**Ceiling-mounted six-axis arm with a two-gripper ring tool**

**Who needs it, and why**
- A maker of steel rings tends its machines with arms that it runs and repairs itself.
- One visit must take the finished ring out and put the next one in.

**The work**
- Rings of 60 mm outside diameter with a 10 mm round rim, 0.1 kg each. Two are held at once.
- With the arm at rest, both rings advance by at least 90 mm, and one of them by at least 35 mm more.
- The other ring can also be reached at right angles to the tool.
- A ring is placed to within 0.5 mm each time.

**The arm**
- 2 kg class, with 504 mm reach to the wrist centre.
- At least 420° of turn at the waist, so that a machine behind can be approached from either side.
- No joint sinks when the power fails.
- Hard stops on waist, shoulder and elbow catch the arm at full speed (ISO 10218-1).
- The tool comes off at an ISO 9409-1-31.5-4-M5 flange.

**Where it goes**
- Hung from a frame or stood on one, with the waist axis upright.
- Four M8 screws on 216 by 193 mm. The mounting face is at most 300 by 300 mm; connections may overhang one side.
- At most 35 kg complete, for two fitters with a hoist.
- Dry indoor cells, IP30.
- An existing cabinet supplies 200 V servo power, 24 V and signals. Air is 6 bar in 4 mm hose.

**Upkeep**
- Wearing parts, hoses and batteries are changed with hand tools while the machine stays on its frame.
- Changing a battery must not lose the joint positions.

**Volume and cost**
- 500 a year.
- Build cost of at most 9,000 euros, without the cabinet.

**Design reasoning**

**The tool outweighs the arm's class**

Two grippers, their air drives and the valves weigh about 1.4 kg as bought parts. That leaves 0.6 kg of a 2 kg payload for plates, guides, screws, hoses and rings, which is not enough. A larger arm would cost more and weigh more. I keep the links of a 2 kg arm and size the drives from shoulder to flange for the real tool.

I estimate 4.7 kg turning with the flange. With the main slide out, its centre lies 0.29 m past the flange and 59 mm off its axis. The flange is 70 mm ahead of the bend axis J5, so J5 holds 4.7 × 9.81 × 0.36 = 16.6 N m, or about 18 with two rings. J6 holds 4.7 × 9.81 × 0.059 = 2.7 N m, or 2.9 with rings.

**Six joints without backlash**

From the waist to the outer ring is about 1.2 m with arm and slides stretched. A planetary gear with 5 arc minutes of play would let the ring wander 1.7 mm, against the 0.5 mm allowed. All six joints therefore get strain wave gears.

Rated joint torque is motor power over 314 rad/s, times belt and gear ratio, times 0.65 to 0.7 for losses:

- J1: 100 W, 100:1, 21 N m. Its axis is upright, so it holds no weight.
- J2: 150 W, 2.2 × 120, 88 N m against about 66 held.
- J3: 150 W, 1.5 × 100, 50 against 38.
- J4: 150 W, 80:1, 24.8 against 18.
- J5: 50 W, 2.25 × 100, 25 against 18.
- J6: 33 W, 50:1, 3.7 against 2.9.

J2 to J6 have spring brakes, and J1 needs none. J2, J3 and J4 share one motor type, which serves the cost aim and the operator's spares shelf.

**Links held from both sides**

A single-sided upper arm would be simpler to cast, but would hang all the tilt on one gear bearing and leave the wires outside. I use two cheeks joined by a bridge. The gear sits in one cheek, a hollow hub in the other carries a 50 by 65 mm ball bearing, and the wires pass through that hub. The links are 230 and 270 mm long with a 50 mm offset, so the reach is 230 + √(270² + 50²) = 504.6 mm.

J5's motor lies in the forearm and drives through a belt. J6's motor stands in the wrist's tail, straight on its gear. A bevel drive from the forearm would shorten the tail but bring play back.

**Stopping a waist that turns more than once**

The waist turns ±240°, so a fixed dog would meet its stop too early. The dog instead takes a loose steel ring along, until the ring's tongue meets one of two curved urethane bars. I estimate 66 J for the stretched arm; over 35 mm of crush that averages 1.9 kN. A collar on the waist flange keeps the ring in place when the arm hangs.

At J2 and J3 the bridge presses flat urethane pads against milled seats. The peak at J2 is about 8 kN at 92.5 mm, or 740 N m, and this is the crash load for base and plate.

**Two rings on one slide**

Two full-length slides would carry guides and cylinders twice. One 100 mm slide moves both grippers, and a bought 40 mm slide table moves one of them further. The other gripper sits on a shaft that a small cylinder swings through 90°. A servo there would need a seventh amplifier in the cabinet. Air drives also serve the cost aim.

The main cylinder has a 16 mm bore: 201 mm² × 0.6 MPa = 121 N out and, less the 6 mm rod, 104 N in, against less than 30 N to lift the moving parts. Its two 16 mm guide rods are hard-anodised aluminium. In steel the pair would weigh 0.54 kg more, at the far end of the arm.

The swing cylinder works a 10.7 mm crank. Its lever is shortest, at 6.8 mm, with the gripper turned. The return pull of 109 N still gives 0.74 N m there, against about 0.17 N m for gripper and ring. Two stop screws set the end positions.

Each finger has a curved 90° vee that follows the rim. Open, the finger faces stand 14 mm apart round the 10 mm rim.

**What 500 a year asks of the shapes**

Die-casting tools for seven large housings would not pay back at this volume, and milling them from solid would waste most of the metal. Base, shoulder, upper arm, elbow, two forearm halves and wrist are sand cast in A356, with 1.2° of draft and walls mostly of 4.5 mm or more, and are milled only at seats and joints.

The arm's shaped covers are moulded in PC-ABS with 2.5 mm walls. One arm cover fits both sides, which saves a mould. Tool plates are milled 6061, most of them with pockets. The arm's brackets and motor plates are laser-cut sheet.

**Wires and hoses that twist**

Wires and hoses run through J1 and J4 in steel tubes, held on both sides of the joints. Over J1 the wires have 335 mm free, so 240° gives 720° a metre. The stiffer hoses have 570 mm and see 420° a metre. Robot cable is commonly rated for 360° at most, so the wires' life has to be proved on a twisting rig, or their free length raised to 670 mm. One braid with a 3 mm hose and three wires feeds the tool. It bows past J5 and loops round J6. Valves and an input/output module ride in the tool, so ten hoses need not cross the wrist.

**Building and opening it**

The waist gear goes into the base from above, its belt and motor from below. Shoulder, upper arm and elbow follow, each gear going in as a cartridge. The wrist is built on the bench, the harness is laid while the forearm is open, and the tool is built outward from the flange.

The J2 and J3 belts lie under the left arm cover, J4's under the elbow cover and J5's under a forearm cover. The two back-up cells sit behind a cover at the back of the base. Each has its own diode on the board, so that one keeps the positions while the other is changed.

The long hoses make a turn in the base. With the underside as the only way in, the arm would have to leave its frame for new ones. The base therefore has a 66 by 58 mm window in its side, under a sheet cover with four screws. The hoses bend 16 to 50 mm behind that cover, where fingers can lay them, and new ones are drawn in on the ends of the old.

Cut by this window and open to the back, the column's weakest section keeps 3.1 million mm⁴, with its edge 104 mm from the neutral axis. The 740 N m crash loads it with 740,000 × 104 / 3.1 million = 25 MPa. Three times that at a corner is 75, too near the 80 or so at which unhardened A356 yields. The base must be ordered in temper T6, which yields at about 165; the model names no temper yet.

**Check against the brief**

- 2 kg class: met by calculation for the motors, which hold the heavier tool at less than 80% of their ratings. Not shown for the gears: their torque and life have to be worked out from the supplier's tables.
- Reach: met, 504.6 mm.
- Two rings held: met, each with 42 N of grip against 1 N of weight. Advance: met, 100 and 40 mm. Right-angle approach: met, 90°.
- Placing within 0.5 mm: to be tested. The 0.06 mm of play in the slide's bushes alone gives 0.03 + 0.06 × 340/127 = 0.19 mm either way at the outer ring. At the swung ring it gives 0.17, and the shaft's bushes add 0.06 × 104/38 = 0.16, together 0.33 mm.
- Waist turn: met, 480°.
- Holding without power: met by calculation. The brakes hold 126, 72, 38, 36 and 5.2 N m at J2 to J6.
- Hard stops: to be tested. A full-speed crash at shoulder or elbow may still reach a cover: 5.5 mm of crush in a pad lets J2 run on by 3.4° and J3 by nearly 5°. The gaps left there have to be worked out, and any cover that is reached cut back.
- Flange: met, four M5 on 31.5 mm. Frame screws: met, four M8 on 216 by 193 mm. Power and air supply: met, with 200 V motors, 24 V valves and 4 mm hose couplings. Mounting face: met, 270 by 260 mm.
- Hung or stood: met, since the waist axis is upright either way and the collar holds the stop ring.
- Mass: met, 31.4 kg.
- IP30: to be tested on the arm, missed on the tool, whose floor has open windows for the hoses. The cover's top has no holes, since even a 3.4 mm one would let a 2.5 mm wire in. Inner walls with grommets for hoses and leads must still shut the valves and the input/output module off from the floor's windows and from the housing's open rear. The walls' shape round the guide sleeves and the grommets' places have to be worked out before release; the model still lacks both.
- Upkeep on the frame: met for the J2, J3 and J5 belts and the batteries. To be tested for the long hoses: their bends in the base lie within 50 mm of the window's cover, but drawing new ones in past the wires has to be tried. Missed for the J1 and J4 belts, which are looped round the wires and hoses. Endless belts round a hollow shaft have no cheap cure, so I ask the buyer now: may these two be changed on the bench?
- Cost: not costed. Sand castings, the shared motor and cover, and air drives serve it. The parts list still has to be priced at 500 a year against the 9,000 euros.

The heavy tool has its price. The controller accelerates the arm gently and limits J4 to 45 N m to spare J6's bearing, whose tilt rating the supplier has to confirm. It limits J5 to ±100°, beyond which the tool can meet the forearm's air ports. The hoses remain wearing parts.

design.py (build123d, millimetres) builds the pieces and their assembly, and ends with product, the parts list, where each made piece names the folder of its shop programs. Part 1 of 6:

FILE: design.py
"""Six-axis arm of the 2 kg, 504 mm class on its mounting plate, with a pneumatic two-gripper tool.

Each link has its own frame: x forward along the arm, y to the robot's left, z up, the origin on the joint that carries it.
"""
import math
from collections import defaultdict, namedtuple
from functools import cache

from build123d import *


# ---------------------------------------------------------------- axes
SHOULDER_HEIGHT, UPPER_ARM, ELBOW_OFFSET, FOREARM, WRIST_LENGTH = 295, 230, 50, 270, 70
POSE = {"J1": -88.6, "J2": -16, "J3": 120.5, "J4": -56, "J5": 46.5, "J6": 25.5}
TRAVEL = {"J1": (-240, 240), "J2": (-120, 120), "J3": (0, 160), "J4": (-200, 200), "J5": (-120, 120), "J6": (-360, 360)}
SWING, JAW_STROKE = 90, 5
TABLE_TRAVEL = (-28, 12)  # to its two adjusters
TABLE_STROKE = TABLE_TRAVEL[1] - TABLE_TRAVEL[0]
OVERRUN = {"J1": 3, "J2": 1, "J3 stretched": 3, "J3 folded": 0.5}  # these joints meet their stops so many degrees beyond their travel, before the upper arm can touch a cover

# ---------------------------------------------------------------- shop standards
WALL, COVER_WALL, DRAFT = 4.5, 2.5, 1.2  # castings, mouldings, degrees
LEAD_IN, PLAY = 0.5, 0.04  # chamfer of seats; clearance of pilots, taken off the shaft
PIN_GRIP = 0.02  # oversize of a ground pin's press-fit shank in its reamed H7 hole
PITCH = {2: 0.4, 2.5: 0.45, 3: 0.5, 4: 0.7, 5: 0.8, 6: 1, 8: 1.25}
CLEARANCE = {2: 2.4, 2.5: 2.9, 3: 3.4, 4: 4.5, 5: 5.5, 6: 6.6, 8: 9}
COUNTERBORE = {2: 4.4, 2.5: 5.2, 3: 6.5, 4: 7.8, 5: 9.5, 6: 11, 8: 14}
CAP, BUTTON, COLLARED, SUNK = "ISO4762", "ISO7380", "ISO 7380-2", "ISO10642"
HEAD = {CAP: {2: 3.8, 2.5: 4.5, 3: 5.5, 4: 7, 5: 8.5, 6: 10, 8: 13}, BUTTON: {3: 5.7, 4: 7.6}, COLLARED: {3: 6.9, 4: 9.4}, SUNK: {3: 6.72}}
KEY = {2: 1.5, 2.5: 2, 3: 2.5, 4: 3, 5: 4, 6: 5, 8: 6}

# A set of screws along one axis: their heads bear at seat, and their shanks point the way of its sign.
Screws = namedtuple("Screws", "kind d length axis spots seat way")
Pins = namedtuple("Pins", "d length axis spots start")


def polar(r, degrees, centre=(0, 0)):
    return centre[0] + r * math.cos(math.radians(degrees)), centre[1] + r * math.sin(math.radians(degrees))


def ring(pcd, count, start=0):
    return tuple(polar(pcd / 2, start + 360 * k / count) for k in range(count))


def grid(us, vs):
    return tuple((u, v) for u in us for v in vs)


def pair(half, middle=0):
    return middle - half, middle + half


def rect(us, vs, r=0):
    """Corners (u, v, radius) of a rectangle."""
    return (us[0], vs[0], r), (us[1], vs[0], r), (us[1], vs[1], r), (us[0], vs[1], r)


def symmetric(*right):
    """Corners of an outline from those of its right half, listed upward."""
    return (*right, *((-u, *rest) for u, *rest in reversed(right) if u))


# ---------------------------------------------------------------- drives
Motor = namedtuple("Motor", "watts frame stator brake encoder shaft reach pilot pcd screw grams amps")
MOTOR = {
    "J1": Motor(100, 40, 60, 0, 22, 8, 20, 30, 45, 3, 540, 0.85),
    "J2": Motor(150, 40, 66, 26, 20, 8, 20, 30, 45, 3, 850, 1.25),
    "J3": Motor(150, 40, 66, 26, 20, 8, 20, 30, 45, 3, 850, 1.25),
    "J4": Motor(150, 40, 66, 26, 20, 8, 20, 30, 45, 3, 850, 1.25),
    "J5": Motor(50, 28, 50, 16, 12, 5, 14, 18, 28, 2.5, 275, 0.6),
    "J6": Motor(33, 25, 52, 14, 14, 6, 15.7, 14, 22, 2, 220, 0.5),
}
MOTOR_SOCKET = 5  # the power and the encoder socket lie this far either side of the motor's axis

# Hollow strain wave units: z = 0 is the flange's seat, the output looks up.
Hollow = namedtuple("Hollow", "size ratio od flange pcd count body depth out_z in_z bore shaft out_d out_pcd out_m in_d in_pcd grams")
HOLLOW = {
    "J1": Hollow(20, 100, 95, 8, 84, 12, 74, 25.5, 19, -31.5, 21, 26, 62, 46, 4, 34, 27.5, (1020, 290, 87)),
    "J4": Hollow(17, 80, 80, 7, 74, 12, 60, 28.5, 20, -36.5, 19, 23, 45, 34, 4, 32, 25.5, (700, 145, 80)),
}
# Flanged strain wave units: z = 0 is the flange's seat, the input side looks up; pulley is where the input pulley starts.
# They are open hat units without an input hub.
Flanged = namedtuple("Flanged", "size ratio od flange pcd count m body nose out_z out_d out_pcd out_count out_m cup cap_d cap pulley wave grams")
FLANGED = {
    "J2": Flanged(25, 120, 110, 5.5, 102, 12, 4, 85, 25, -28, 68, 40, 10, 5, 63, 81, 3, 13, (-13, -6), (800, 330, 180)),
    "J3": Flanged(17, 100, 80, 5, 74, 12, 3, 60, 20, -23, 46, 32, 6, 5, 42, 60, 3, 13, (-13, -6), (380, 120, 70)),
}
# J5 has a flat cup gear set, 60 x 12.5, sold as three loose parts: the fork is its housing, and two ball bearings carry the wrist.
# Circular spline and wave generator stand on z = 0; the flexspline reaches down through them to its boss, which ends at out_z.
Flat = namedtuple("Flat", "size ratio od flange pcd count m out_z out_d out_pcd out_count out_m boss cup cap pulley grams")
J5_GEAR = Flat(17, 100, 60, 5, 54, 8, 3, -7.5, 27.2, 19.5, 8, 4, 1.7, 43, 3, 9, (52, 12, 36))
REDUCER = dict(sorted((HOLLOW | FLANGED | {"J5": J5_GEAR}).items()))
OUTPUT_WALL = 9  # of the links that the outputs of J2 and J3 are screwed to
OUTPUT_PILOT, OUTPUT_PIN, UNIT_ROOM = 2, (3, 8), 0.8  # a hollow unit's depth in its link; the dowel that clocks every output but J5's; room round a unit's flange
PIN_SLOT = 0.5  # that dowel is pressed into the link, and has this room either way along its slot in the output
OUTPUT_PIN_DEPTH = {"J2": 6, "J3": OUTPUT_WALL + 2}  # of its hole in the link; in the shoulder it ends short of the spot faces on either side
INPUT_D, INPUT_SEAT, INPUT_COLLAR, FLAT = 8, 8.006, 10, 0.5  # input shafts with their k5 bearing seat, and the depth of every shaft's flat
INPUT_BEARING, TAIL_BEARING, SUPPORT_BEARING, WRIST_BEARING = (8, 19, 6), (7, 14, 5), (50, 65, 7), (25, 37, 7)
TAIL_SEAT, WAVE_HUB, CLAMP_GAP = 6.99, (9.4, 0.5), 0.3  # a shaft ends CLAMP_GAP short of what its end screw clamps
HUB_PLAY, HUB_FLOAT, BORE_GRIP = 0.015, 0.8, 0.018  # the far bearings are tight in their N7 bores and slide on their g6 hubs
# A hub is centred by its bearing alone and tightened last: it and its screws have this room across, for 0.15 a side that the links' set-ups can add up to.
HUB_ROOM = 0.6
J5_BEARING, J5_BEARING_FLANGE, J5_CAP_BEARING, J5_TAIL_BEARING = (30, 42, 7), (45, 1.5), (8, 16, 5), (5, 11, 5)
J5_CAP_BORE, J5_TAIL_BORE = (bearing[1] - 0.01 for bearing in (J5_CAP_BEARING, J5_TAIL_BEARING))  # M7
J5_TAIL, J5_CAP_RECESS, J5_CAP_HUB, CUP_ROOM, END_PLAY = J5_GEAR.out_z + 1.5, 1, 21, 45, 0.2  # the tail bearing stands proud of the wrist up to J5_TAIL, and centres the flexspline
CAM_NUT, CAM_NUT_PITCH = (6, 9, 2.5), 0.5
CAP_HUB, CAP_SPIGOT, SEAL_WIDTH, CORD = 26, 4.5, 7, 1.5
CLIP_GROOVE, CLIP_BACK, CLIP_LUG, CLIP_GAP = 20, 2.2, 4.1, 5  # DIN 472, 19 x 1

Belt = namedtuple("Belt", "teeth driven driver width profile", defaults=["HTD 3M"])
BELT = {"J1": Belt(72, 40, 40, 6), "J2": Belt(100, 55, 25, 6, "3GT"), "J3": Belt(91, 30, 20, 6, "3GT"), "J4": Belt(68, 40, 40, 6), "J5": Belt(89, 36, 16, 4)}
BELT_PITCH, BELT_LAND, BELT_TOOTH, BELT_BACK = 3, 0.38, 1.15, 0.8
PULLEY_RIMS, PULLEY_BOSS = 3, 2  # a pulley's width beyond its belt's; boss toward the bearing
PULLEY_GAP = {joint: MOTOR[joint].reach - belt.width - PULLEY_RIMS - 1 for joint, belt in BELT.items()} | {"J3": 5}  # from the motor's face


def pitch_radius(teeth):
    return teeth * BELT_PITCH / (2 * math.pi)


def centres(belt):
    """The distance between the pulleys at which the belt is taut."""
    r1, r2, c = pitch_radius(belt.driven), pitch_radius(belt.driver), belt.teeth * BELT_PITCH / 3
    for _ in range(20):
        a = math.asin((r1 - r2) / c)
        c = (belt.teeth * BELT_PITCH - math.pi * (r1 + r2) - 2 * a * (r1 - r2)) / (2 * math.cos(a))
    return c


MOTOR_PLATE_T, MOTOR_EAR, SHEET_T, TIE_T, TIE_SPAN, TIE_PITCH, TENSION = 3, 28, 2, 1.5, 25, 12, 1.5
TUBE = {"J1": (20, 0.5, 83), "J4": (18, 0.5, 83)}  # cable tubes: diameter, wall, length
TUBE_BUSH = 3  # how far a tube's end goes into its bush

# ---------------------------------------------------------------- mounting plate and base
PLATE_X, PLATE_Y, PLATE_OFFSET, PLATE_CLIP = 270, 260, 13.5, 9
PLATE_T, PLATE_EDGE = 15, 0.5
PLATE_CORNER_HOLES = grid(pair(108), pair(96.5, PLATE_OFFSET))
PLATE_SPARE_HOLES = grid(pair(67.5), pair(103.5, 9.5))
PLATE_PIN_HOLE = (53, 118)
FOOT, FOOT_T, FOOT_BOLTS = 160, 14, 135
BASE_R, BASE_TOP_R, BASE_INNER_R, BASE_HEIGHT, DECK, DECK_T = 79, 88, 73.5, 170, 150, 11
BASE_BACK, BOX_BACK, BOX_HALF, BATTERY_BACK, BATTERY_HALF = -112, -175, 55, -153, 44
BOX_Z, BATTERY_Z, PANEL_T = (6, 96), (96.5, 160), 3
BOTTOM_RECESS, BOTTOM_DEPTH = rect(pair(76), pair(76), 51), 4
# A window in the base's side, over the hoses' turn: its cover's recess, the opening, and the cast pad round both, which starts inside the foot
HOSE_HATCH, HOSE_WINDOW, HOSE_PAD, HOSE_HATCH_Y = rect(pair(38), (16, 98), 6), rect(pair(33), (28, 86), 8), rect(pair(41), (4, 101), 8), -78
BASE_TIE_X, BASE_TIE_Z = -48, 34
CONNECTORS = grid([23], (33, 67))
CONNECTOR_BODY = (40, 14)
CONNECTOR_DEPTH, COUPLING_DEPTH, SOCKET_DEPTH = 10, 11, 8  # behind a panel's face
BASE_COUPLINGS, OUTPUT_SOCKET = grid((-29, -19), (28, 40)), (-24, 67)
BOARD, BOARD_Z, BOARD_T, BOARD_GAP = (76, 44), 133, 1.6, 6  # battery board
BOARD_HOLES, CELL_Y = grid(pair(34.5), pair(15)), 9
CELL_PEGS = tuple((side * 23.25, y - side * 6) for y in pair(CELL_Y) for side in (-1, 1))
WAIST_FACE = DECK + HOLLOW["J1"].out_z
J1_PULLEY = DECK + HOLLOW["J1"].in_z - BELT["J1"].width - PULLEY_RIMS
J1_MOTOR_FACE = J1_PULLEY - PULLEY_GAP["J1"]
# J1 turns more than a full circle: a dog under the waist flange takes a loose ring along by its tongue, until that meets the end of one of two
# curved urethane bars. They lie along the well's wall against a cast abutment, and take the stretched arm's 66 J in 35 mm, with 4 kN
WELL_R, WELL_FLOOR, WAIST_DOG_R = BASE_TOP_R - 7, DECK - 1, 59.5
STOP_RING, STOP_BAR_R, STOP_BAR_T = (HOLLOW["J1"].od + 0.6, 108, 12), (65, 79), 15
ABUTMENT, ABUTMENT_HALF, TONGUE_HALF = 90, 10, 8  # degrees; the dog passes the abutment at J1 = 0
WAIST_COLLAR, WAIST_COLLAR_END = (97, 104), DECK + STOP_RING[2] + 0.8 - WAIST_FACE  # under the waist flange; it keeps the ring down
WAIST_DOG = Pins(10, 24, "z", (polar(WAIST_DOG_R, ABUTMENT),), -12)  # from the J1 output's face
STOP_RING_SWING = TRAVEL["J1"][1] + OVERRUN["J1"] - 180 + TONGUE_HALF + math.degrees(math.asin(WAIST_DOG.d / 2 / WAIST_DOG_R))
STOP_BAR_SPAN = 180 - STOP_RING_SWING - TONGUE_HALF - ABUTMENT_HALF
STOP_BAR_HOLE = (sum(STOP_BAR_R) / 2, 8)  # radius, and degrees from the abutment
STOP_BAR_SCREWS = Screws(COLLARED, 4, 20, "z", tuple(polar(STOP_BAR_HOLE[0], a) for a in pair(ABUTMENT_HALF + STOP_BAR_HOLE[1], ABUTMENT)), WELL_FLOOR + STOP_BAR_T, -1)

BASE_BOLTS = Screws(CAP, 8, 25, "z", grid(pair(FOOT_BOLTS / 2), pair(FOOT_BOLTS / 2)), 11, -1)
BASE_PINS = Pins(6, 16, "z", ((-53, -74), (53, 74)), -8)  # a round pin and a diamond pin
DIAMOND_LAND = 0.3  # of the diameter
DIAMOND_SHANK = 5  # where one of its holes runs through, a diamond pin is stepped, and its shoulder shuts it in
BOTTOM_SCREWS = Screws(BUTTON, 3, 6, "z", ring(158, 4, 45), BOTTOM_DEPTH - TIE_T, 1)
HOSE_HATCH_SCREWS = Screws(BUTTON, 3, 6, "y", grid(pair(24), (22, 92)), HOSE_HATCH_Y - TIE_T, 1)
J1_PLATE_SCREWS = Screws(CAP, 4, 10, "z", grid([centres(BELT["J1"])], pair(MOTOR_EAR)), J1_MOTOR_FACE, 1)
BASE_TIE_SCREWS = Screws(BUTTON, 3, 6, "z", grid([BASE_TIE_X], pair(TIE_SPAN)), BASE_TIE_Z - TIE_T, 1)
PANEL_POSTS = Screws(None, 3, 6, "x", grid(pair(47.8), (13.2, 88.8)), BASE_BACK, 1)  # they stand in the box's corners and locate it
LUG_T = 0.8
EARTH_SCREW = Screws(CAP, 4, 8, "x", ((0, 88.5),), BASE_BACK - 2 * LUG_T, 1)
EARTH_PAD_D, EARTH_PAD_X = 11, FOOT / 2
EARTH_TERMINAL = Screws(CAP, 4, 8, "x", ((28, 7),), EARTH_PAD_X + LUG_T, -1)  # for the installer's earth lead
PANEL_SCREWS = Screws(SUNK, 3, 8, "x", PANEL_POSTS.spots, BOX_BACK, 1)
CONNECTOR_SCREWS = Screws(CAP, 3, 8, "x", tuple((y + dy, z) for y, z in CONNECTORS for dy in pair(24.5)), BOX_BACK - 4.5, 1)
BOARD_POSTS = Screws(None, 3, 6, "x", tuple((u, BOARD_Z + v) for u, v in BOARD_HOLES), BASE_BACK, 1)
BOARD_SCREWS = Screws(BUTTON, 3, 5, "x", BOARD_POSTS.spots, BASE_BACK - BOARD_GAP - BOARD_T, 1)
BATTERY_COVER_SCREWS = Screws(CAP, 3, 8, "x", grid(pair(30), [104]), BASE_BACK - COVER_WALL, 1)

# ---------------------------------------------------------------- shoulder (origin on J2)
WAIST_D, WAIST_T, WAIST_PLAY = 136, 12, 0.16  # waist flange, from the J1 output's face
SKIRT_R, SKIRT_Z, LINK_HALF = 95, BASE_HEIGHT + 2 - SHOULDER_HEIGHT, 44
SHOULDER_SEAT = WAIST_FACE + WAIST_T - SHOULDER_HEIGHT
BARREL_R, NECK_HALF = 50, 39
HATCH, HATCH_X = rect(pair(29), (-80, -46), 6), -37
WAIST_TIE_X, WAIST_TIE_Y, WAIST_TIE_HEIGHT = 12, -2, 62
SHOULDER_SCREWS = Screws(CAP, 5, 20, "z", ring(124, 6), SHOULDER_SEAT + 10, -1)
HATCH_SCREWS = Screws(BUTTON, 3, 6, "x", grid(pair(24), [-63]), HATCH_X - TIE_T, 1)
WAIST_TIE_SCREWS = Screws(BUTTON, 3, 6, "z", grid([30], pair(8)), WAIST_T + TIE_T, -1)
EARTH_POST, EARTH_POST_LENGTH = Screws(None, 3, 5, "x", ((13, 57),), WAIST_TIE_X, 1), 35  # on the waist bracket, reaching to the hatch
WAIST_EARTH = Screws(CAP, 3, 6, "x", EARTH_POST.spots, WAIST_TIE_X - EARTH_POST_LENGTH - 2 * LUG_T, 1)
SHOULDER_PIN = Pins(4, 12, "z", (polar(60, 30),), SHOULDER_SEAT - 7)
# J2 and J3 end on flat urethane pads, which the upper arm's bridge presses squarely onto milled seats. At full speed the stretched arm
# brings 16 J to J2 and 26 J to J3, which crush a pad by up to PAD_CRUSH with 8 and 11 kN
STOP_PAD, PAD_CRUSH, PAD_SEAT = (50, 25, 12), 5.5, rect(pair(50), pair(13.5))
PAD_SCREWS, PAD_THREAD = Screws(BUTTON, 4, 8, "z", grid(pair(16), [0]), 3, -1), 16  # their threads run right through
PAD_ARM = {"J2": 92.5, "J3 stretched": 65, "J3 folded": 92.5}  # the pads' levers
PAD_FACE = {"J2": -38, "J3 stretched": 49, "J3 folded": 0}  # how far each pad's face stands ahead of the joint's axis
J2_STOP, J3_STRETCHED, J3_FOLDED = TRAVEL["J2"][1] + OVERRUN["J2"], TRAVEL["J3"][0] - OVERRUN["J3 stretched"], TRAVEL["J3"][1] + OVERRUN["J3 folded"]

# ---------------------------------------------------------------- upper arm (origin on J2, z toward J3)
ARM_LOBE_R, ARM_END_R, ARM_WAIST_R = 64, 43, 110
ARM_INNER, ARM_SEAM = 53.2, 74.5
ARM_BOSS_Y = LINK_HALF + 2.5  # the running gap between two cast faces
ARM_BOSS_R = {(1, 0): 48.5, (-1, 0): 54, (1, UPPER_ARM): 41, (-1, UPPER_ARM): 41}  # by side and height
ARM_SEAT, ARM_FLOOR, ARM_TIE_Y, ARM_TIES = 56, 58, -62.5, (62, 166)
ARM_MOTOR_FACE, ARM_MOTOR_WALL = ARM_SEAT + FLANGED["J3"].pulley - PULLEY_GAP["J3"], 12
UNIT_SEAT = {joint: ARM_MOTOR_FACE + PULLEY_GAP[joint] - unit.pulley for joint, unit in FLANGED.items()}
ARM_MOTORS = (centres(BELT["J2"]), UPPER_ARM - centres(BELT["J3"]))
MOTOR_PAD = rect(pair(35.5), (62, 157), 16)
ARM_TOOLING = Pins(6, ARM_MOTOR_WALL, "y", grid(pair(27.5), [108]), ARM_MOTOR_FACE - ARM_MOTOR_WALL)  # the machining fixture's fitted bolts
# The bridge's sides meet the pads of J2, and its two upper slopes those of J3
BRIDGE_HALF, BRIDGE_TOP, ELBOW_LEAN = -PAD_FACE["J2"], 160, 30
FRONT_SLOPE, BACK_SLOPE = math.radians(180 - J3_FOLDED), math.radians(ELBOW_LEAN - J3_STRETCHED)
BACK_SLOPE_Z = UPPER_ARM - PAD_FACE["J3 stretched"] / math.cos(BACK_SLOPE)  # at x = 0
BRIDGE = ((0, 48.5, 38), (BRIDGE_HALF, 75.5, 8), (BRIDGE_HALF, UPPER_ARM - BRIDGE_HALF / math.tan(FRONT_SLOPE), 50), ((UPPER_ARM - BRIDGE_TOP) * math.tan(FRONT_SLOPE), BRIDGE_TOP, 8),
          (0, BRIDGE_TOP + 0.5), ((BRIDGE_TOP - BACK_SLOPE_Z) / math.tan(BACK_SLOPE), BRIDGE_TOP, 6), (-BRIDGE_HALF, BACK_SLOPE_Z - BRIDGE_HALF * math.tan(BACK_SLOPE), 6), (-BRIDGE_HALF, 75.5, 8))
BRIDGE_FLANKS = ((-BRIDGE_HALF, 0), (BRIDGE_HALF, 0), BRIDGE[2], (0, UPPER_ARM), (-BRIDGE_HALF, UPPER_ARM))  # its long walls, which are as thick as those behind the pads
HUB_D, HUB_PILOT, HUB_BORE, HUB_T = 72, 54, 42, 3.5
# The cover's flank rises through rows (y at J2, fall per mm toward J3, inset) to a crown through rows (z, y).
ARM_COVER_FLANK = ((82, 0.022, 0.5), (91, 0.05, 6), (105, 0.072, 25))
ARM_COVER_CROWN, ARM_CROWN_R, ARM_COVER_BLEND = ((-70, 97.5), (0, 99), (70, 94.5), (140, 88.5), (210, 85), (280, 82.5)), 330, 10
ARM_COVER_SCREWS = Screws(CAP, 3, 8, "y", symmetric(polar(FLANGED["J2"].pcd / 2, -45), (44, 42), (33, 181)), ARM_SEAM + COVER_WALL, -1)
COVER_POSTS = Screws(None, 3, 5, "z", ring(FLANGED["J2"].pcd, 4, 45)[1:3], FLANGED["J2"].flange, -1)  # in the J2 reducer's jacking threads, for the left cover's lowest screws
ARM_PLATE_SCREWS = Screws(CAP, 4, 10, "y", tuple((x, z) for z in ARM_MOTORS for x in pair(MOTOR_EAR)), ARM_MOTOR_FACE + MOTOR_PLATE_T, -1)
ARM_TIE_SCREWS = Screws(BUTTON, 3, 6, "y", grid(pair(TIE_SPAN), ARM_TIES), ARM_TIE_Y - TIE_T, 1)
ARM_EARTH = Screws(CAP, 3, 6, "y", ((-27, 45),), ARM_TIE_Y - 2 * LUG_T, 1)
HUB_SCREWS = Screws(BUTTON, 3, 10, "z", ring(64, 6), HUB_T, -1)

# ---------------------------------------------------------------- elbow (origin on J3)
ELBOW_BACK, ELBOW_FRONT, ELBOW_TOP, ELBOW_LOBE_R, ELBOW_EDGE = -89, 109, 94, 41, 10
ROLL_D, ROLL_END, ROLL_SEAT = 86, 138.5, 120
ELBOW_PAD_X, ELBOW_PAD_Z, ELBOW_PAD, PAD_NECK_HALF = 124, 95, (13, 34), 14
ELBOW_PAD_HOLES = Screws(None, 3, 5, "z", grid([ELBOW_PAD_X], pair(11)), ELBOW_PAD_Z, -1)
ELBOW_COVER_TOP, ELBOW_COVER_HALF = 122, 39
DOG_R, DOG_MIDDLE, DOG_HALF, DOG_HEIGHT = (42.5, 47.5), 140, 21, 6  # the dog that backs up J3's pad when the arm is stretched: radii, degrees, height
RIB_MIDDLE, RIB_HALF = 105, 63  # a rib of the same section shrouds the gap on the left flank
KNOB_R, KNOB_ANGLE, KNOB_D = 49, 30, 12  # the knob that does so when it is folded
ELBOW_CHIN, PAD_WALL = 6, 7  # the underside; the wall behind the pads
ELBOW_OPENING = rect((-71, 91), pair(31), 10)
ELBOW_RAIL_X, ELBOW_RAIL_Y, ELBOW_RAIL_TOP = (-45, 78), 36, 103
ELBOW_LEDGE, ELBOW_TIE_X = 62, -41
J4_PULLEY = ROLL_SEAT + HOLLOW["J4"].in_z - BELT["J4"].width - PULLEY_RIMS
J4_MOTOR_FACE, J4_MOTOR_Z = J4_PULLEY - PULLEY_GAP["J4"], ELBOW_OFFSET + centres(BELT["J4"])
J4_BRACKET_HALF, J4_BRACKET_BACK, J4_BRACKET_FRONT, J4_BRACKET_TOP = 30.5, 47, J4_MOTOR_FACE + MOTOR_PLATE_T + SHEET_T, 114
J4_PLATE_SCREWS = Screws(CAP, 4, 6, "x", grid(pair(TIE_SPAN), [J4_MOTOR_Z + 10]), J4_BRACKET_FRONT, -1)  # above the elbow's rim, beside the pulley
J4_BRACKET_SCREWS = Screws(CAP, 4, 10, "z", grid([54], pair(TIE_SPAN)), ELBOW_LEDGE + SHEET_T, -1)
ELBOW_TIE_SCREWS = Screws(BUTTON, 3, 6, "z", grid([ELBOW_TIE_X], pair(TIE_SPAN)), ELBOW_LEDGE + TIE_T, -1)
ELBOW_EARTH = Screws(CAP, 3, 6, "z", ((-75, 14),), ELBOW_TOP + 2 * LUG_T, -1)
ELBOW_COVER_SCREWS = Screws(BUTTON, 3, 8, "y", grid((-30, 66), [99]), ELBOW_COVER_HALF - 0.05, -1)

# ---------------------------------------------------------------- forearm and wrist (origin at the wrist centre)
FORE_BACK, FORE_HALF, FORE_TAPER, FORE_NOSE_X, FORE_NOSE_R = -126, 39.8, -42, 3, 34
FORE_SEAM, FORE_CROWN, FORE_BLEND, FORK_HALF, FORK_ROOT = 45, 57, 6, 30, -63
FORE_WEB, FORE_SEAT, FORK_WALL = (28, 34), 36, 3.5
WRIST_TAIL, WRIST_SEAM, WRIST_BLOCK_END, WRIST_FACE = -55, -16, 12, 41
WRIST_HALF, WRIST_TOP, WRIST_NOSE_D, WRIST_RIB_END, WRIST_RIB_HALF = 28, 37, 65, 23, 9
TAIL_BOW, TAIL_SLOPE, TAIL_DRAFT, TAIL_CORNER, TAIL_EDGE = 120, 7, 2.5, 14, 4  # the motor cover: radius of its back, degrees of top and sides, radii of its edges
TAIL_FLUTE_Y, TAIL_FLUTE_Z, TAIL_FLUTE_R = 19, 27.5, 4  # a flute runs along each of its four corners
WRIST_BEARING_Y, TRUNNION_END = WRIST_HALF - WRIST_BEARING[2], FORE_SEAT + J5_GEAR.out_z  # where both bearings start; the flexspline's seat
J5_RIM, J5_NECK, J5_NECK_END = 43, 49, WRIST_BEARING_Y + J5_BEARING_FLANGE[1]  # the gear's housing rises to J5_RIM, and its neck carries the bearing inside the wrist
WRIST_TRUNNION, WRIST_SHOULDER, WRIST_GROOVE = J5_BEARING[0] - 0.02, 33, J5_NECK + 3
ROLL_FACE = ROLL_SEAT + HOLLOW["J4"].out_z - FOREARM
ROLL_DISC_D, ROLL_DISC_T = 70, 10
J5_MOTOR_Z, J5_EAR, J5_PAD = -18, 21, FORE_SEAT + J5_GEAR.pulley - PULLEY_GAP["J5"]
J5_MOTOR_X = -math.sqrt(centres(BELT["J5"]) ** 2 - J5_MOTOR_Z ** 2)
PORT_PANEL, PORT_Z = rect((-117, -67.5), (3, 43), 4), 36.5
PORT_COUPLINGS, HAND_SOCKET = grid((-76.5, -86), (22, 32)), (-100, 29)
PORT_WINDOW = ((-108, 14, 8), (-71, 14, 9), (-71, 38.5, 6), (-108, 38.5, 4))  # under the panel; its corners are as round as couplings and socket allow, since J4 twists the cheek
FORE_SCREWS = Screws(CAP, 4, 16, "y", grid([-114], pair(30)) + grid([-72], (-30, 26)), 8, -1)  # the way to the upper front one passes under the rim of that window
FORE_PINS = Pins(3, 10, "y", ((-103, 31), (-71, 0)), -5)
FORE_COVER_SPOTS = ((-113, 14), (-44, 28), (-44, -28))
BELT_COVER_SCREWS = Screws(CAP, 3, 16, "y", (FORE_COVER_SPOTS[0], (-57, 28.5), FORE_COVER_SPOTS[2]), -33.2, -1)
WIRING_COVER_SCREWS = Screws(CAP, 3, 8, "y", ((-114, -19), *FORE_COVER_SPOTS[1:]), FORE_SEAM + COVER_WALL, -1)
LEAD_POST, LEAD_POST_LENGTH = WIRING_COVER_SCREWS._replace(kind=None, spots=WIRING_COVER_SCREWS.spots[:1]), 10  # in place of the rear screw
J5_PLATE_SCREWS = Screws(BUTTON, 3, 8, "y", grid(pair(J5_EAR, J5_MOTOR_X), [J5_MOTOR_Z]), -J5_PAD - SHEET_T, 1)
TIE_POST, TIE_POST_LENGTH = Screws(None, 3, 5, "y", ((-112, -6.5),), -FORE_WEB[0] - 0.5, -1), 35
FORE_EARTH = Screws(CAP, 3, 6, "y", TIE_POST.spots, TIE_POST.seat + TIE_POST_LENGTH + 2 * LUG_T, -1)  # on top of the tie post
PORT_SCREWS = Screws(SUNK, 3, 8, "z", ((-82, 8), (-93, 8), (-112.5, 37.5)), PORT_Z + PANEL_T, -1)
SOCKET_FLANGE = (18, 2)
SOCKET_SCREWS = Screws(CAP, 2, 5, "z", grid(pair(7), pair(7)), SOCKET_FLANGE[1], -1)
INLINE_X, INLINE_Z, PLUG_HOLDER_Y = -58, 9.3, FORK_HALF + FORK_WALL  # the wrist harness's plugs
WRIST_HUB_D, WRIST_HUB_PILOT, WRIST_HUB_BORE, WRIST_HUB_T = 45, 29, 18, 2.5
WRIST_HUB_SCREWS = Screws(BUTTON, 3, 8, "z", ring(37, 4, 45), WRIST_HUB_T, -1)
WRIST_BOSS_D, WRIST_EAR_HALF = WRIST_GROOVE + 6, 23  # the bearings' bosses reach back past the seam as two ears
WRIST_ROOM = rect((-14.5, 19), pair(30), 6)
WRIST_LIPS, WRIST_LIP_HEIGHT = [rect(pair(16.2), pair(1.75, z), 1.5) for z in pair(32.25)], 2  # they locate the cover
WRIST_COVER_SCREWS = Screws(CAP, 3, 8, "x", grid(pair(23.3), [-32]), WRIST_SEAM - COVER_WALL, 1)  # in the lower flutes
# The J6 unit and the flange stand along z, which is the wrist's x.
J6_RING_D, J6_RING_END = 58, 56  # the ring swings through a fork without reliefs in its cheeks
# A flat size 14 unit, 25 long from its back to its output's face. Its crossed roller bearing, which allows 41 N m of tilt, carries the tool
J6_BODY, J6_BACK, J6_CUP, J6_MOTOR_FACE, J6_OUT = 44, 33.5, 36, 30, 58.5
J6_MOTOR_WAY = (33, 11)  # diameter and start of the bore that the motor passes
J6_PILOT_FLOOR = 27.5  # between the adapter's screw heads and the groove round the J5 bearing
J6_COLLAR, J6_SEAL_WIDTH, J6_ADAPTER_END = 8, 4, J6_BACK + 3  # a lip seal, flush with the adapter, runs on the motor shaft's collar and keeps the grease out of motor and brake
J6_WAVE, J6_OUT_D = (39, 46), 40
FLANGE_D, FLANGE_RECESS, FLANGE_RECESS_DEPTH, FLANGE_PCD, FLANGE_PILOT = 40, 20, 6, 31.5, 24  # ISO 9409-1-31.5-4-M5
FLANGE_SPIGOT = FLANGE_D - 0.02  # h8
J6_SCREWS = Screws(CAP, 3, 18, "z", ring(50, 6, 30), J6_RING_END - 3, -1)  # their heads are flush with the ring
WRIST_POST, WRIST_POST_LENGTH = Screws(None, 3, 5, "x", ((0, 50),), J6_RING_D / 2 - 0.5, -1), 40  # it holds the tool's lead clear of the forearm's cover
J6_ADAPTER_SCREWS = Screws(CAP, 2, 8, "z", ring(39.5, 4), J6_MOTOR_FACE, 1)
FLANGE_SCREW_R, FLANGE_WELL = 15, 7.4  # the flange's own screws lie between the standard's threads
FLANGE_SCREWS = Screws(CAP, 4, 12, "z", tuple(polar(FLANGE_SCREW_R, a) for a in (*pair(17), *pair(17, 180))), WRIST_LENGTH - 4.5, -1)
J6_PIN = Pins(*OUTPUT_PIN, "z", ((0, -FLANGE_PCD / 2),), J6_OUT - OUTPUT_PIN[1] / 2)
J6_END_SCREW = Screws(COLLARED, 3, 6, "z", ((0, 0),), J6_WAVE[1], -1)

# ---------------------------------------------------------------- the slide's ISO 6432 cylinder (origin at the nose's shoulder)
SLIDE_BORE = 16  # piston diameter
SLIDE_STROKE = 100  # stroke
SLIDE_TUBE = 17.3  # barrel diameter
SLIDE_D = 20  # end caps' diameter
SLIDE_CAP = 12  # end caps' length
SLIDE_BE = 16  # nose thread
SLIDE_BP = 1.5  # its pitch
SLIDE_BF = 17  # its length
SLIDE_ROD = 6  # rod diameter
SLIDE_WF = 22  # shoulder to the rod's thread, drawn in
SLIDE_KK = 6  # rod thread
SLIDE_PITCH = 1  # its pitch
SLIDE_AM = 16  # its length
SLIDE_SW = 5  # rod's spanner flats
SLIDE_PIVOT = 160  # shoulder to the rear pivot, with the stroke
SLIDE_EW = 12  # rear eye's width
SLIDE_CD = 6  # rear pivot's hole
SLIDE_EYE = 8  # rear eye's radius
SLIDE_PORT = 5  # port thread's outside diameter
SLIDE_PORTS, SLIDE_ROD_END = (-SLIDE_CAP / 2, SLIDE_EYE - SLIDE_PIVOT + SLIDE_CAP / 2), SLIDE_WF + SLIDE_AM
SLIDE_SWITCHES = pair(SLIDE_STROKE / 2, sum(SLIDE_PORTS) / 2)  # reed switches on the barrel's side

# ---------------------------------------------------------------- tool (origin on the flange's face)
ADAPTER_HALF, ADAPTER_T, ADAPTER_COLLAR, SPACER_END, SPACER_LOW, TOOL_CLIP = 48, 10, (46, 6), 27, 24, 9
HOUSING_X, HOUSING_HALF, HOUSING_Z, HOUSING_T, HOUSING_LIP = (37, 259), 109, (18, 66), 1.5, 14
FRONT_END, FOOT_PLATE_END, FOOT_PLATE_T = 269, 316, 8
GUIDE_Z, ROD_D, ROD_PLAY, ROD_START, COLLAR = 42, 16, 0.06, 49, (34, 12)
GUIDES = grid(pair(82), [GUIDE_Z])
SLEEVE_HEAD, GUIDE_BUSH = (32, 19), (16, 18, 15)
SLEEVE_D, SLEEVE_PITCH, SLEEVE_THREAD, SLEEVE_TUBE = 25, 1.5, (-16.5, -7.5), 21.5  # a nut draws the head against the front plate
SLEEVE_START = ROD_START + COLLAR[1] + SLIDE_STROKE - FRONT_END  # the collars meet the sleeves at full stroke
WEB_Y, WEB_T, WEB_TOP = 21, 8, 62
FLOOR_TOP = HOUSING_Z[0] + HOUSING_T
BAR_X, BAR_HALF, BAR_Z, BAR_STEP = (313, 323), 136, (25, 75), 4
BRACKET_Y, BRACKET_ARM, BRACKET_FOOT, BRACKET_TOP, EAR_T = (-136, -67), -98, 340, 88, 6
BRACKET_MID, BRACKET_ROOF = sum(BRACKET_Y) / 2, BAR_Z[1] + 0.2
SWING_AXIS, TRUNNION, SWING_CYLINDER_Y, TRUNNION_HALF = (380, 74), (324, 121), -84, 11
CRANK_R, CRANK_ANGLE, CRANK_Y = 10.7, 185, (-97.7, -89)  # a quarter turn from the cylinder's 15 mm
TRUNNION_FACE = TRUNNION_HALF - 0.4  # the pins' steel heads keep the cylinder off the ears
CRANK_PIN = polar(CRANK_R, CRANK_ANGLE, SWING_AXIS)
# The cylinder has stroke to spare at both ends, and presses the crank against one of two stop screws below the shaft
SWING_CYLINDER_STROKE, CRANK_HEEL, SWING_BLOCK = 20, 20, (11, 10)  # the block round the shaft reaches so far behind and below it, and ahead
SWING_STOP, SWING_STOP_SCREW, STOP_LUG, STOP_BLOCK_Z = (sum(CRANK_Y) / 2, SWING_AXIS[1] - 16.5), (4, 16), (23, 30), (53, 65)
SWING_HEAD_D, SWING_HEAD_Y, SWING_BUSH, SWING_END_D = 16, (-190, -136.2), (10, 12, 10), 9
CRANK_CROSS_PIN = Pins(3.5, 16, "x", ((0, sum(CRANK_Y) / 2),), -8)  # in the shaft's frame; it carries the torque and keeps the shaft in its bushes
GRIPPER_Z, GRIPPER_BODY, GRIPPER_HOLES, FINGER_T = 93, (59, 43, 28), grid([28], pair(16)), 16
SWING_GRIPPER_Y, TABLE_Y = -163, 107
TABLE_PLATE_X, TABLE_PLATE_Y, TABLE_BASE, TABLE_TOP = (232, 331), (81, 135), 83, 120
GUSSET_Y, CARRIER_X, CARRIER_LEG, CARRIER_TOP, CARRIER_HALF = (114, 124), (296, 385), 376, 127, 24

ADAPTER_SCREWS = Screws(CAP, 5, 16, "x", ring(FLANGE_PCD, 4, 45), ADAPTER_T, -1)
FLANGE_PIN = Pins(5, 10, "x", ((0, FLANGE_PCD / 2),), -5)
SPACER_SCREWS = Screws(CAP, 4, 30, "x", grid((-36, 0, 36), (31, 58)), HOUSING_X[0] - 2.5, -1)
WEB_SPOTS = grid(pair(WEB_Y), (32, 54))
WEB_REAR_SCREWS = Screws(CAP, 4, 12, "x", WEB_SPOTS, SPACER_END + 5, 1)
WEB_FRONT_SCREWS = Screws(CAP, 4, 12, "x", WEB_SPOTS, FRONT_END - 5, -1)
FLOOR_SCREWS = Screws(BUTTON, 3, 6, "z", grid((98, 198), pair(WEB_Y)), HOUSING_Z[0], 1)
CHANNEL_SCREWS = Screws(BUTTON, 3, 5, "z", grid((70, 155, 240), pair(HOUSING_HALF - 8.5)), HOUSING_Z[0], 1)
CLINCH_HOLE, LIP_NOTCH, LIP_NOTCH_DEPTH = 4.2, (105, 125), 4.5  # the stop collars pass the notches as the cover is lifted off
FOOT_PLATE_SCREWS = Screws(CAP, 4, 10, "z", grid([264], (-101, -36, 36, 101)), HOUSING_Z[0] - 3.5, 1)
ROD_SCREWS = Screws(CAP, 6, 16, "x", GUIDES, BAR_X[0] + 4, -1)
BRACKET_SCREWS = Screws(CAP, 4, 16, "x", grid(pair(28, BRACKET_MID), [67.5]), BAR_X[0] + 4.5, 1)
BRACKET_PINS = Pins(4, 12, "x", grid(pair(14, BRACKET_MID), [67.5]), BAR_X[1] - 6)
SENSOR_X, SENSOR_Y, SENSOR_LEAD = (353, 363), (-117, -92), (368, -95.8, BRACKET_TOP + 3.6)
SENSOR_HEAD, SENSOR_HEAD_LENGTH = (SENSOR_X[0] + 3, BRACKET_TOP + 3), 2  # it faces the rod eye
SENSOR_SCREWS = Screws(BUTTON, 3, 14, "z", grid([359], (-112, -104)), BRACKET_TOP + 6, -1)
STOP_BLOCK_SCREWS = Screws(CAP, 4, 10, "z", grid([SWING_AXIS[0]], (-122, -112)), SWING_AXIS[1] - SWING_BLOCK[0] - 5, 1)
GUSSET_SCREWS = Screws(CAP, 4, 12, "x", grid([119], (44, 56)), BAR_X[1] - 5, -1)
TABLE_PLATE_SCREWS = Screws(CAP, 4, 10, "z", ((263, 119), (298, 119), (318, 90), (318, 128)), TABLE_BASE - 4.5, -1)
TABLE_SCREWS = Screws(CAP, 5, 20, "z", grid((244, 294), [TABLE_Y]), TABLE_BASE + 12.5, -1)
CARRIER_SCREWS = Screws(CAP, 4, 8, "z", grid((322, 358), pair(11, TABLE_Y)), CARRIER_TOP - 4.5, -1)
CARRIER_PIN = Pins(4, 8, "z", ((322, TABLE_Y),), TABLE_TOP - 4)
VALVE_X, VALVE_Y, VALVE_HALF, VALVE_BASE, VALVE_TOP, VALVE_PITCH = (179, 257), 46.5, 20, 35, 56, 7.5
VALVE_OUTLETS = grid([VALVE_Y + k * VALVE_PITCH for k in range(-2, 3)], (42, 49))
VALVE_FOOT, VALVE_SUPPLY, VALVE_EXHAUST, VALVE_LEAD = rect((220, 236), (29, 43), 2), (32.5, 13.5), (39, 13.5), (222, 30.5)
VALVE_SCREWS = Screws(BUTTON, 3, 6, "z", ((187, 59), (250, 36)), HOUSING_Z[0], 1)
IO_HALF, IO_TOP, IO_INPUTS = 17, 38, grid((196, 204, 212), (-38, -46, -54))  # the I/O module lies opposite the valves
IO_SCREWS = VALVE_SCREWS._replace(spots=tuple((x, -y) for x, y in VALVE_SCREWS.spots))
FLOOR_TIE_X, TOOL_HOSE = 90, 3
WEB_POST, BAR_POST = Screws(None, 3, 6, "y", ((148, 36),), WEB_Y + WEB_T / 2, -1), Screws(None, 3, 6, "z", ((319.5, 70),), BAR_Z[0], 1)
CLIP_POST_LENGTH, LOOP_POST_LENGTH = 14, 25

# In the gripper's frame: the origin in the middle of its back, x toward the fingers.
GRIPPER_BACK_SCREWS = Screws(CAP, 4, 12, "x", ((-16, -7), (16, 7)), -4.5, 1)
GRIPPER_BODY_SCREWS = Screws(CAP, 4, 30, "z", GRIPPER_HOLES, 8, -1)
GRIPPER_PORTS, TABLE_PORTS = grid([8], pair(7)), grid((292, 316), [92])
GRIPPER_SWITCH, TABLE_SWITCHES = (14, 0), grid(pair(TABLE_STROKE / 2, 299), [100])  # where their leads leave
FINGER_ROOT, FINGER_SIDE, FINGER_FACE = 18, 26, 7
RING_D, RING_RIM, GROOVE_X, GROOVE_DEPTH = 60, 10, 106.5, 4  # the work, a round-rimmed steel ring of 97 g, and the vee that follows it
FINGER_SCREWS = Screws(CAP, 4, 10, "y", grid((76, 86), [0]), FINGER_SIDE - 4.5, -1)

# ---------------------------------------------------------------- frames
WAY = {"x": Vector(1, 0, 0), "y": Vector(0, 1, 0), "z": Vector(0, 0, 1)}
HERE = Location()


def point(axis, u, v, h):
    """The point h along an axis, with (u, v) on the other two in their order."""
    return Vector({"x": (h, u, v), "y": (u, h, v), "z": (u, v, h)}[axis])


def frame(origin, z, x=None):
    return Location(Plane(origin, x_dir=x, z_dir=z))


BASE = Pos(0, 0, PLATE_T)
SHOULDER = BASE * Rot(Z=POSE["J1"]) * Pos(0, 0, SHOULDER_HEIGHT)
WAIST = SHOULDER * Pos(0, 0, WAIST_FACE - SHOULDER_HEIGHT)
ARM = SHOULDER * Rot(Y=POSE["J2"])
ELBOW = ARM * Pos(0, 0, UPPER_ARM) * Rot(Y=POSE["J3"] - 90)
FORE = ELBOW * Pos(FOREARM, 0, ELBOW_OFFSET) * Rot(X=POSE["J4"])
WRIST = FORE * Rot(Y=POSE["J5"])
TOOL = WRIST * Pos(WRIST_LENGTH, 0, 0) * Rot(X=POSE["J6"])
ALONG_X = frame((0, 0, 0), (1, 0, 0), (0, 1, 0))

# Each reducer's seat in the link that carries its motor, with x toward that motor ...
SEAT = {
    "J1": Pos(0, 0, DECK),
    "J2": frame((0, UNIT_SEAT["J2"], 0), (0, 1, 0), (0, 0, 1)),
    "J3": frame((0, UNIT_SEAT["J3"], UPPER_ARM), (0, 1, 0), (0, 0, -1)),
    "J4": frame((ROLL_SEAT, 0, ELBOW_OFFSET), (1, 0, 0), (0, 0, 1)),
    "J5": frame((0, -FORE_SEAT, 0), (0, -1, 0), (J5_MOTOR_X, 0, J5_MOTOR_Z)),
}
# ... and the same seat in the link that is screwed to its output.
OUTPUT_SEAT = {
    "J1": Pos(0, 0, DECK - SHOULDER_HEIGHT),
    "J2": SEAT["J2"],
    "J3": frame((0, UNIT_SEAT["J3"], 0), (0, 1, 0), (0, 0, 1)),
    "J4": Pos(ROLL_SEAT - FOREARM, 0, 0) * ALONG_X,
    "J5": frame((0, -FORE_SEAT, 0), (0, -1, 0), (0, 0, 1)),
}
HUB_SEATS = [frame((0, -ARM_SEAT, z), (0, -1, 0), (1, 0, 0)) for z in (0, UPPER_ARM)]
WRIST_HUB_SEAT = frame((0, FORE_SEAT, 0), (0, 1, 0), (1, 0, 0))
SOCKET_SEAT = Pos(*HAND_SOCKET, PORT_SCREWS.seat)
AIR_PORTS = [FORE * Pos(x, y, PORT_SCREWS.seat) for x, y in PORT_COUPLINGS]


def pad_seat(stop, facing, side):
    """A stop pad's seat in its link: it looks so many degrees from x toward z, and lies to one side of the joint's axis."""
    return Rot(Y=-facing) * frame((PAD_FACE[stop] - STOP_PAD[2], 0, side * PAD_ARM[stop]), (1, 0, 0), (0, 1, 0))


PAD_SEATS = {"J2": [pad_seat("J2", 180 - J2_STOP, -1), pad_seat("J2", J2_STOP, 1)], "J3": [pad_seat("J3 stretched", 180 + ELBOW_LEAN, -1), pad_seat("J3 folded", 270, 1)]}

# P-clips: the bundle's diameter, and the screw's place with x along the bundle
Clip = namedtuple("Clip", "d body link at")
CLIP_WALL, CLIP_REACH, CLIP_WIDTH = 1.2, 4.5, 8
CLIP_SCREW = Screws(BUTTON, 3, 8, "z", ((0, 0),), 2 * CLIP_WALL, -1)
CLIPS = {
    "Cheek clip": Clip(4, "forearm", FORE, frame((-27.5, FORE_SEAT, 6), (0, 1, 0), (1, 0, 0))),
    "Web clip": Clip(13, "tool", TOOL, frame(point("y", *WEB_POST.spots[0], WEB_POST.seat + CLIP_POST_LENGTH), (0, 1, 0), (-1, 0, 0))),
    "Loop clip": Clip(13, "slide", TOOL, frame(point("z", *BAR_POST.spots[0], BAR_POST.seat - LOOP_POST_LENGTH), (0, 0, -1), (1, 0, 0))),
    "Middle clip": Clip(9, "slide", TOOL, frame((BAR_X[1], 0, 62), (1, 0, 0), (0, -1, 0))),
    "Table clip": Clip(9, "slide", TOOL, frame((BAR_X[1], 100, 50), (1, 0, 0), (0, -1, 0))),
    "Swing clip": Clip(6, "slide", TOOL, frame((346, -114, BRACKET_ROOF), (0, 0, -1), (0, 1, 0))),
    "Lead clip": Clip(5, "forearm", FORE, frame(point("y", *LEAD_POST.spots[0], LEAD_POST.seat + LEAD_POST_LENGTH), (0, 1, 0), point("y", *polar(1, 150), 0))),
    "Wrist clip": Clip(5, "wrist", WRIST, ALONG_X * frame(point("x", *WRIST_POST.spots[0], WRIST_POST.seat + WRIST_POST_LENGTH), (1, 0, 0), point("x", *polar(1, 30), 0))),
}


def reducer_screws(joint):
    """At J5 they hold the input cap too."""
    if joint in HOLLOW:
        unit = HOLLOW[joint]
        return Screws(CAP, 3, {"J1": 16, "J4": 14}[joint], "z", ring(unit.pcd, unit.count, 180 / unit.count), unit.flange, -1)
    unit = REDUCER[joint]
    kind, under = (BUTTON, unit.flange + unit.cap) if joint == "J5" else (CAP, unit.flange)
    return Screws(kind, unit.m, 12 if joint == "J2" else 14, "z", ring(unit.pcd, unit.count), under, -1)


def cap_screws(joint):
    unit = FLANGED[joint]
    return Screws(BUTTON, 3, 8, "z", ring(unit.cap_d - 8, 4, 45), unit.flange + unit.cap, -1)


def output_pin(joint):
    """Midway between two of the output's screws."""
    unit = REDUCER[joint]
    return Pins(*OUTPUT_PIN, "z", ring(unit.out_pcd, 1, 0 if joint in HOLLOW else 180 / unit.out_count), unit.out_z - OUTPUT_PIN[1] / 2)


def end_screws(joint):
    """One clamps tail bearing and wave generator against the input shaft's collar, the other pulley and input bearing."""
    unit = FLANGED[joint]
    tail, top = unit.wave[0] - WAVE_HUB[1] - TAIL_BEARING[2], unit.pulley + BELT[joint].width + PULLEY_RIMS
    return Screws(COLLARED, 4, 8, "z", ((0, 0),), tail, 1), Screws(COLLARED, 4, 8, "z", ((0, 0),), top, -1)


def output_screws(joint):
    if joint in HOLLOW:
        unit = HOLLOW[joint]
        return Screws(CAP, unit.out_m, 12, "z", ring(unit.out_pcd, 8, 22.5), unit.out_z + 11 - unit.out_m, -1)
    unit = REDUCER[joint]
    if joint == "J5":  # from inside the flexspline
        return Screws(CAP, unit.out_m, 10, "z", ring(unit.out_pcd, unit.out_count, 22.5), unit.out_z + unit.boss, -1)
    return Screws(CAP, unit.out_m, 16, "z", ring(unit.out_pcd, unit.out_count), unit.out_z - OUTPUT_WALL, 1)


def pulley_screws(joint):
    unit = HOLLOW[joint]
    return Screws(CAP, 3, 12, "z", ring(unit.in_pcd, 6), unit.in_z - BELT[joint].width - PULLEY_RIMS, 1)


def motor_screws(joint):
    motor = MOTOR[joint]
    plate = {"J5": SHEET_T, "J6": J6_BACK - J6_MOTOR_FACE}.get(joint, MOTOR_PLATE_T)
    return Screws(SUNK if joint == "J4" else CAP, motor.screw, 8, "z", ring(motor.pcd, 4, 45), plate, -1)


def opposite(screws):
    """The same screws on the link's other side."""
    return screws._replace(seat=-screws.seat, way=-screws.way)


# ================================================================ features, applied to the piece that is being built
UP = (Align.CENTER, Align.CENTER, Align.MIN)


def outline(axis, corners, h, inset=0):
    """A sketch across an axis at h, through counter-clockwise corners (u, v) or (u, v, radius), moved in by inset."""
    spots, turns = [Vector(c[0], c[1]) for c in corners], []
    for k, corner in enumerate(corners):
        come, go = (spots[k] - spots[k - 1]).normalized(), (spots[(k + 1) % len(spots)] - spots[k]).normalized()
        angle = math.atan2(come.cross(go).Z, come.dot(go))
        inward = Vector(-(come + go).Y, (come + go).X).normalized()
        tip = spots[k] + inward * (inset / math.cos(angle / 2))
        r = max(corner[2] - math.copysign(1, angle) * inset, 1) if len(corner) > 2 and corner[2] else 0
        leg = r * abs(math.tan(angle / 2))
        middle = tip + inward * math.copysign(r / math.cos(angle / 2) - r, angle)
        turns.append([point(axis, p.X, p.Y, h) for p in (tip - come * leg, middle, tip + go * leg)])
    edges = []
    for k, (start, middle, end) in enumerate(turns):
        last = turns[k - 1][2]
        if (start - last).length > 1e-5:
            edges.append(Edge.make_line(last, start))
        if (end - start).length > 1e-5:
            edges.append(Edge.make_three_point_arc(start, middle, end))
    return Face(Wire(edges))


def boss(axis, corners, a, b, inset=0, mode=Mode.ADD):
    extrude(outline(axis, corners, min(a, b), inset), amount=abs(b - a), dir=WAY[axis], mode=mode)


def pocket(axis, corners, a, b, inset=0):
    boss(axis, corners, a, b, inset, Mode.SUBTRACT)


def trim(axis, a, b):
    """Faces the piece off at a and b."""
    boss(axis, rect(pair(600), pair(600)), a, b, mode=Mode.INTERSECT)


def tapered(axis, corners, levels, mode=Mode.ADD):
    """Lofts one outline through levels (h, inset)."""
    loft([outline(axis, corners, h, inset) for h, inset in levels], ruled=True, mode=mode)


def lean(depth, degrees=DRAFT):
    return abs(depth) * math.tan(math.radians(degrees))


def drafted(corners, half, edge=0, inset=0):
    """A cast body that is parted on y = 0: its side view drawn out both ways with draft, the outer edges rounded."""
    with BuildPart() as body:
        tapered("y", corners, [(y, inset + lean(y)) for y in (-half, 0, half)])
        if edge:
            fillet([e for e in body.edges() if abs(e.center().Y) > half - 1e-3], edge)
    return body.part


def posts(axis, spots, d, a, b, at=HERE, mode=Mode.ADD):
    with Locations(*[at * frame(point(axis, u, v, min(a, b)), WAY[axis]) for u, v in spots]):
        Cylinder(d / 2, abs(b - a), align=UP, mode=mode)


def holes(axis, spots, d, a, b, at=HERE):
    posts(axis, spots, d, a, b, at, Mode.SUBTRACT)


def slots(spots, width, travel, a, b, at=HERE):
    """Slots along z whose screws can move by travel either way along x."""
    with BuildSketch(Plane(at * Pos(0, 0, a))) as cut:
        with Locations(*spots):
            SlotCenterToCenter(2 * travel, width)
    extrude(cut.sketch, amount=b - a, mode=Mode.SUBTRACT)


def chamfered(profile):
    """Points (r, z) of a turned profile that is given as (diameter, z) or (diameter, z, chamfer)."""
    spots, points = [Vector(p[0] / 2, p[1]) for p in profile], []
    for k, corner in enumerate(profile):
        near = (spots[k - 1], spots[(k + 1) % len(spots)])
        points += [spots[k] + (p - spots[k]).normalized() * corner[2] for p in near] if len(corner) > 2 else [spots[k]]
    return [(p.X, p.Y) for p in points]


def turned(profile, at=HERE, mode=Mode.ADD):
    revolve(at * outline("y", chamfered(profile), 0), Axis.Z.located(at), mode=mode)


def seat(d, mouth, floor, at=HERE):
    """A bored seat along z, with its lead-in."""
    way = math.copysign(1, floor - mouth)
    turned([(0, mouth), (d + 2 * LEAD_IN, mouth), (d, mouth + way * LEAD_IN), (d, floor), (0, floor)], at, Mode.SUBTRACT)


def thread_end(screws):
    return screws.seat + screws.way * (screws.length + 1.6 * PITCH[screws.d])


def tapped(screws, face, through=None, at=HERE):
    """Threads for a set of screws, from a face: blind, with the drill's run-out, or right through."""
    end = thread_end(screws) if through is None else through
    holes(screws.axis, screws.spots, screws.d, face, end, at)
    if through is None:
        holes(screws.axis, screws.spots, screws.d - PITCH[screws.d], end, end + screws.way * 1.6 * PITCH[screws.d], at)


def cleared(screws, to, sunk_from=None, at=HERE):
    """Clearance holes from under the heads, counterbored or countersunk where the heads are let in."""
    holes(screws.axis, screws.spots, CLEARANCE[screws.d], screws.seat, to, at)
    if sunk_from is not None:
        holes(screws.axis, screws.spots, COUNTERBORE[screws.d], sunk_from, screws.seat, at)
    if screws.kind == SUNK:
        head = HEAD[SUNK][screws.d]
        for place in screw_places(screws, at):
            turned([(0, 0), (head, 0), (0, -head / 2)], place, Mode.SUBTRACT)


def reamed(pins, a, b, at=HERE):
    holes(pins.axis, pins.spots, pins.d, a, b, at)


def pin_slot(pins, a, b):
    """A reducer's output takes its dowel in a radial slot, so that the pilot alone centres the link."""
    (x, y), = pins.spots
    slots([(math.hypot(x, y), 0)], pins.d, PIN_SLOT, a, b, Rot(Z=math.degrees(math.atan2(y, x))))


def screw_places(screws, at=HERE):
    return [at * frame(point(screws.axis, u, v, screws.seat), WAY[screws.axis] * -screws.way) for u, v in screws.spots]


def moulded_shell(outside, room, screws, depth):
    """A cover whose screws lie at the bottom of drafted wells."""
    well, flare = COUNTERBORE[screws.d], 2 * lean(depth, 1.5)
    with BuildPart() as hollow:
        add(room)
        for place in screw_places(screws):
            turned([(0, -COVER_WALL), (well + 3.4, -COVER_WALL), (well + 3.4 + flare, depth), (0, depth)], place, Mode.SUBTRACT)
    add(outside)
    add(hollow.part, mode=Mode.SUBTRACT)
    for place in screw_places(screws):
        turned([(0, 0), (well, 0), (well + flare, depth), (0, depth)], place, Mode.SUBTRACT)
    cleared(screws, screws.seat + screws.way * COVER_WALL)


CENTRE = ((0, 0),)


def sector(radii, heights, start, span, mode=Mode.ADD):
    """A part of a ring round z."""
    revolve(Rot(Z=start) * outline("y", rect(radii, heights), 0), Axis.Z, span, mode=mode)


def along_y(z=0):
    """A frame on a joint's axis whose z is the link's y."""
    return frame((0, 0, z), (0, 1, 0))


def joint_bores(joint):
    """Both sides of the link that lies between the upper arm's cheeks: the reducer's nose and output, the far bearing and the stop pads' seats."""
    unit, (_, outer, width) = FLANGED[joint], SUPPORT_BEARING
    holes("z", CENTRE, unit.body + 2, 0, -unit.nose - 0.5, OUTPUT_SEAT[joint])
    seat(unit.out_d, -unit.nose - 0.5, unit.out_z, OUTPUT_SEAT[joint])
    cleared(output_screws(joint), unit.out_z, output_screws(joint).seat - 2, OUTPUT_SEAT[joint])
    reamed(output_pin(joint), unit.out_z, unit.out_z - OUTPUT_PIN_DEPTH[joint], OUTPUT_SEAT[joint])
    seat(outer - BORE_GRIP, -LINK_HALF, width - LINK_HALF, along_y())
    holes("y", CENTRE, outer - 5, -LINK_HALF, 12 - LINK_HALF)
    for place in PAD_SEATS[joint]:
        extrude(place * outline("z", PAD_SEAT, 0), amount=STOP_PAD[2], mode=Mode.SUBTRACT)
        tapped(PAD_SCREWS, 0, -PAD_THREAD, place)


def joint_bosses(joint):
    """What a link's core leaves standing round those bores."""
    unit = FLANGED[joint]
    inner = UNIT_SEAT[joint] + output_screws(joint).seat - 1.6
    turned([(0, inner), (unit.body + 12, inner, 6), (unit.body + 12, LINK_HALF), (0, LINK_HALF)], along_y(), Mode.SUBTRACT)
    holes("y", CENTRE, SUPPORT_BEARING[1] + 11, -LINK_HALF, 11 - LINK_HALF)


# ================================================================ plate and base
def mounting_plate_blank():
    x, (front, back) = PLATE_X / 2, pair(PLATE_Y / 2, PLATE_OFFSET)
    with BuildPart() as plate:
        boss("z", symmetric((x - PLATE_CLIP, front), (x, front + PLATE_CLIP), (x, back - PLATE_CLIP), (x - PLATE_CLIP, back)), -PLATE_T, 0)
    return plate.part
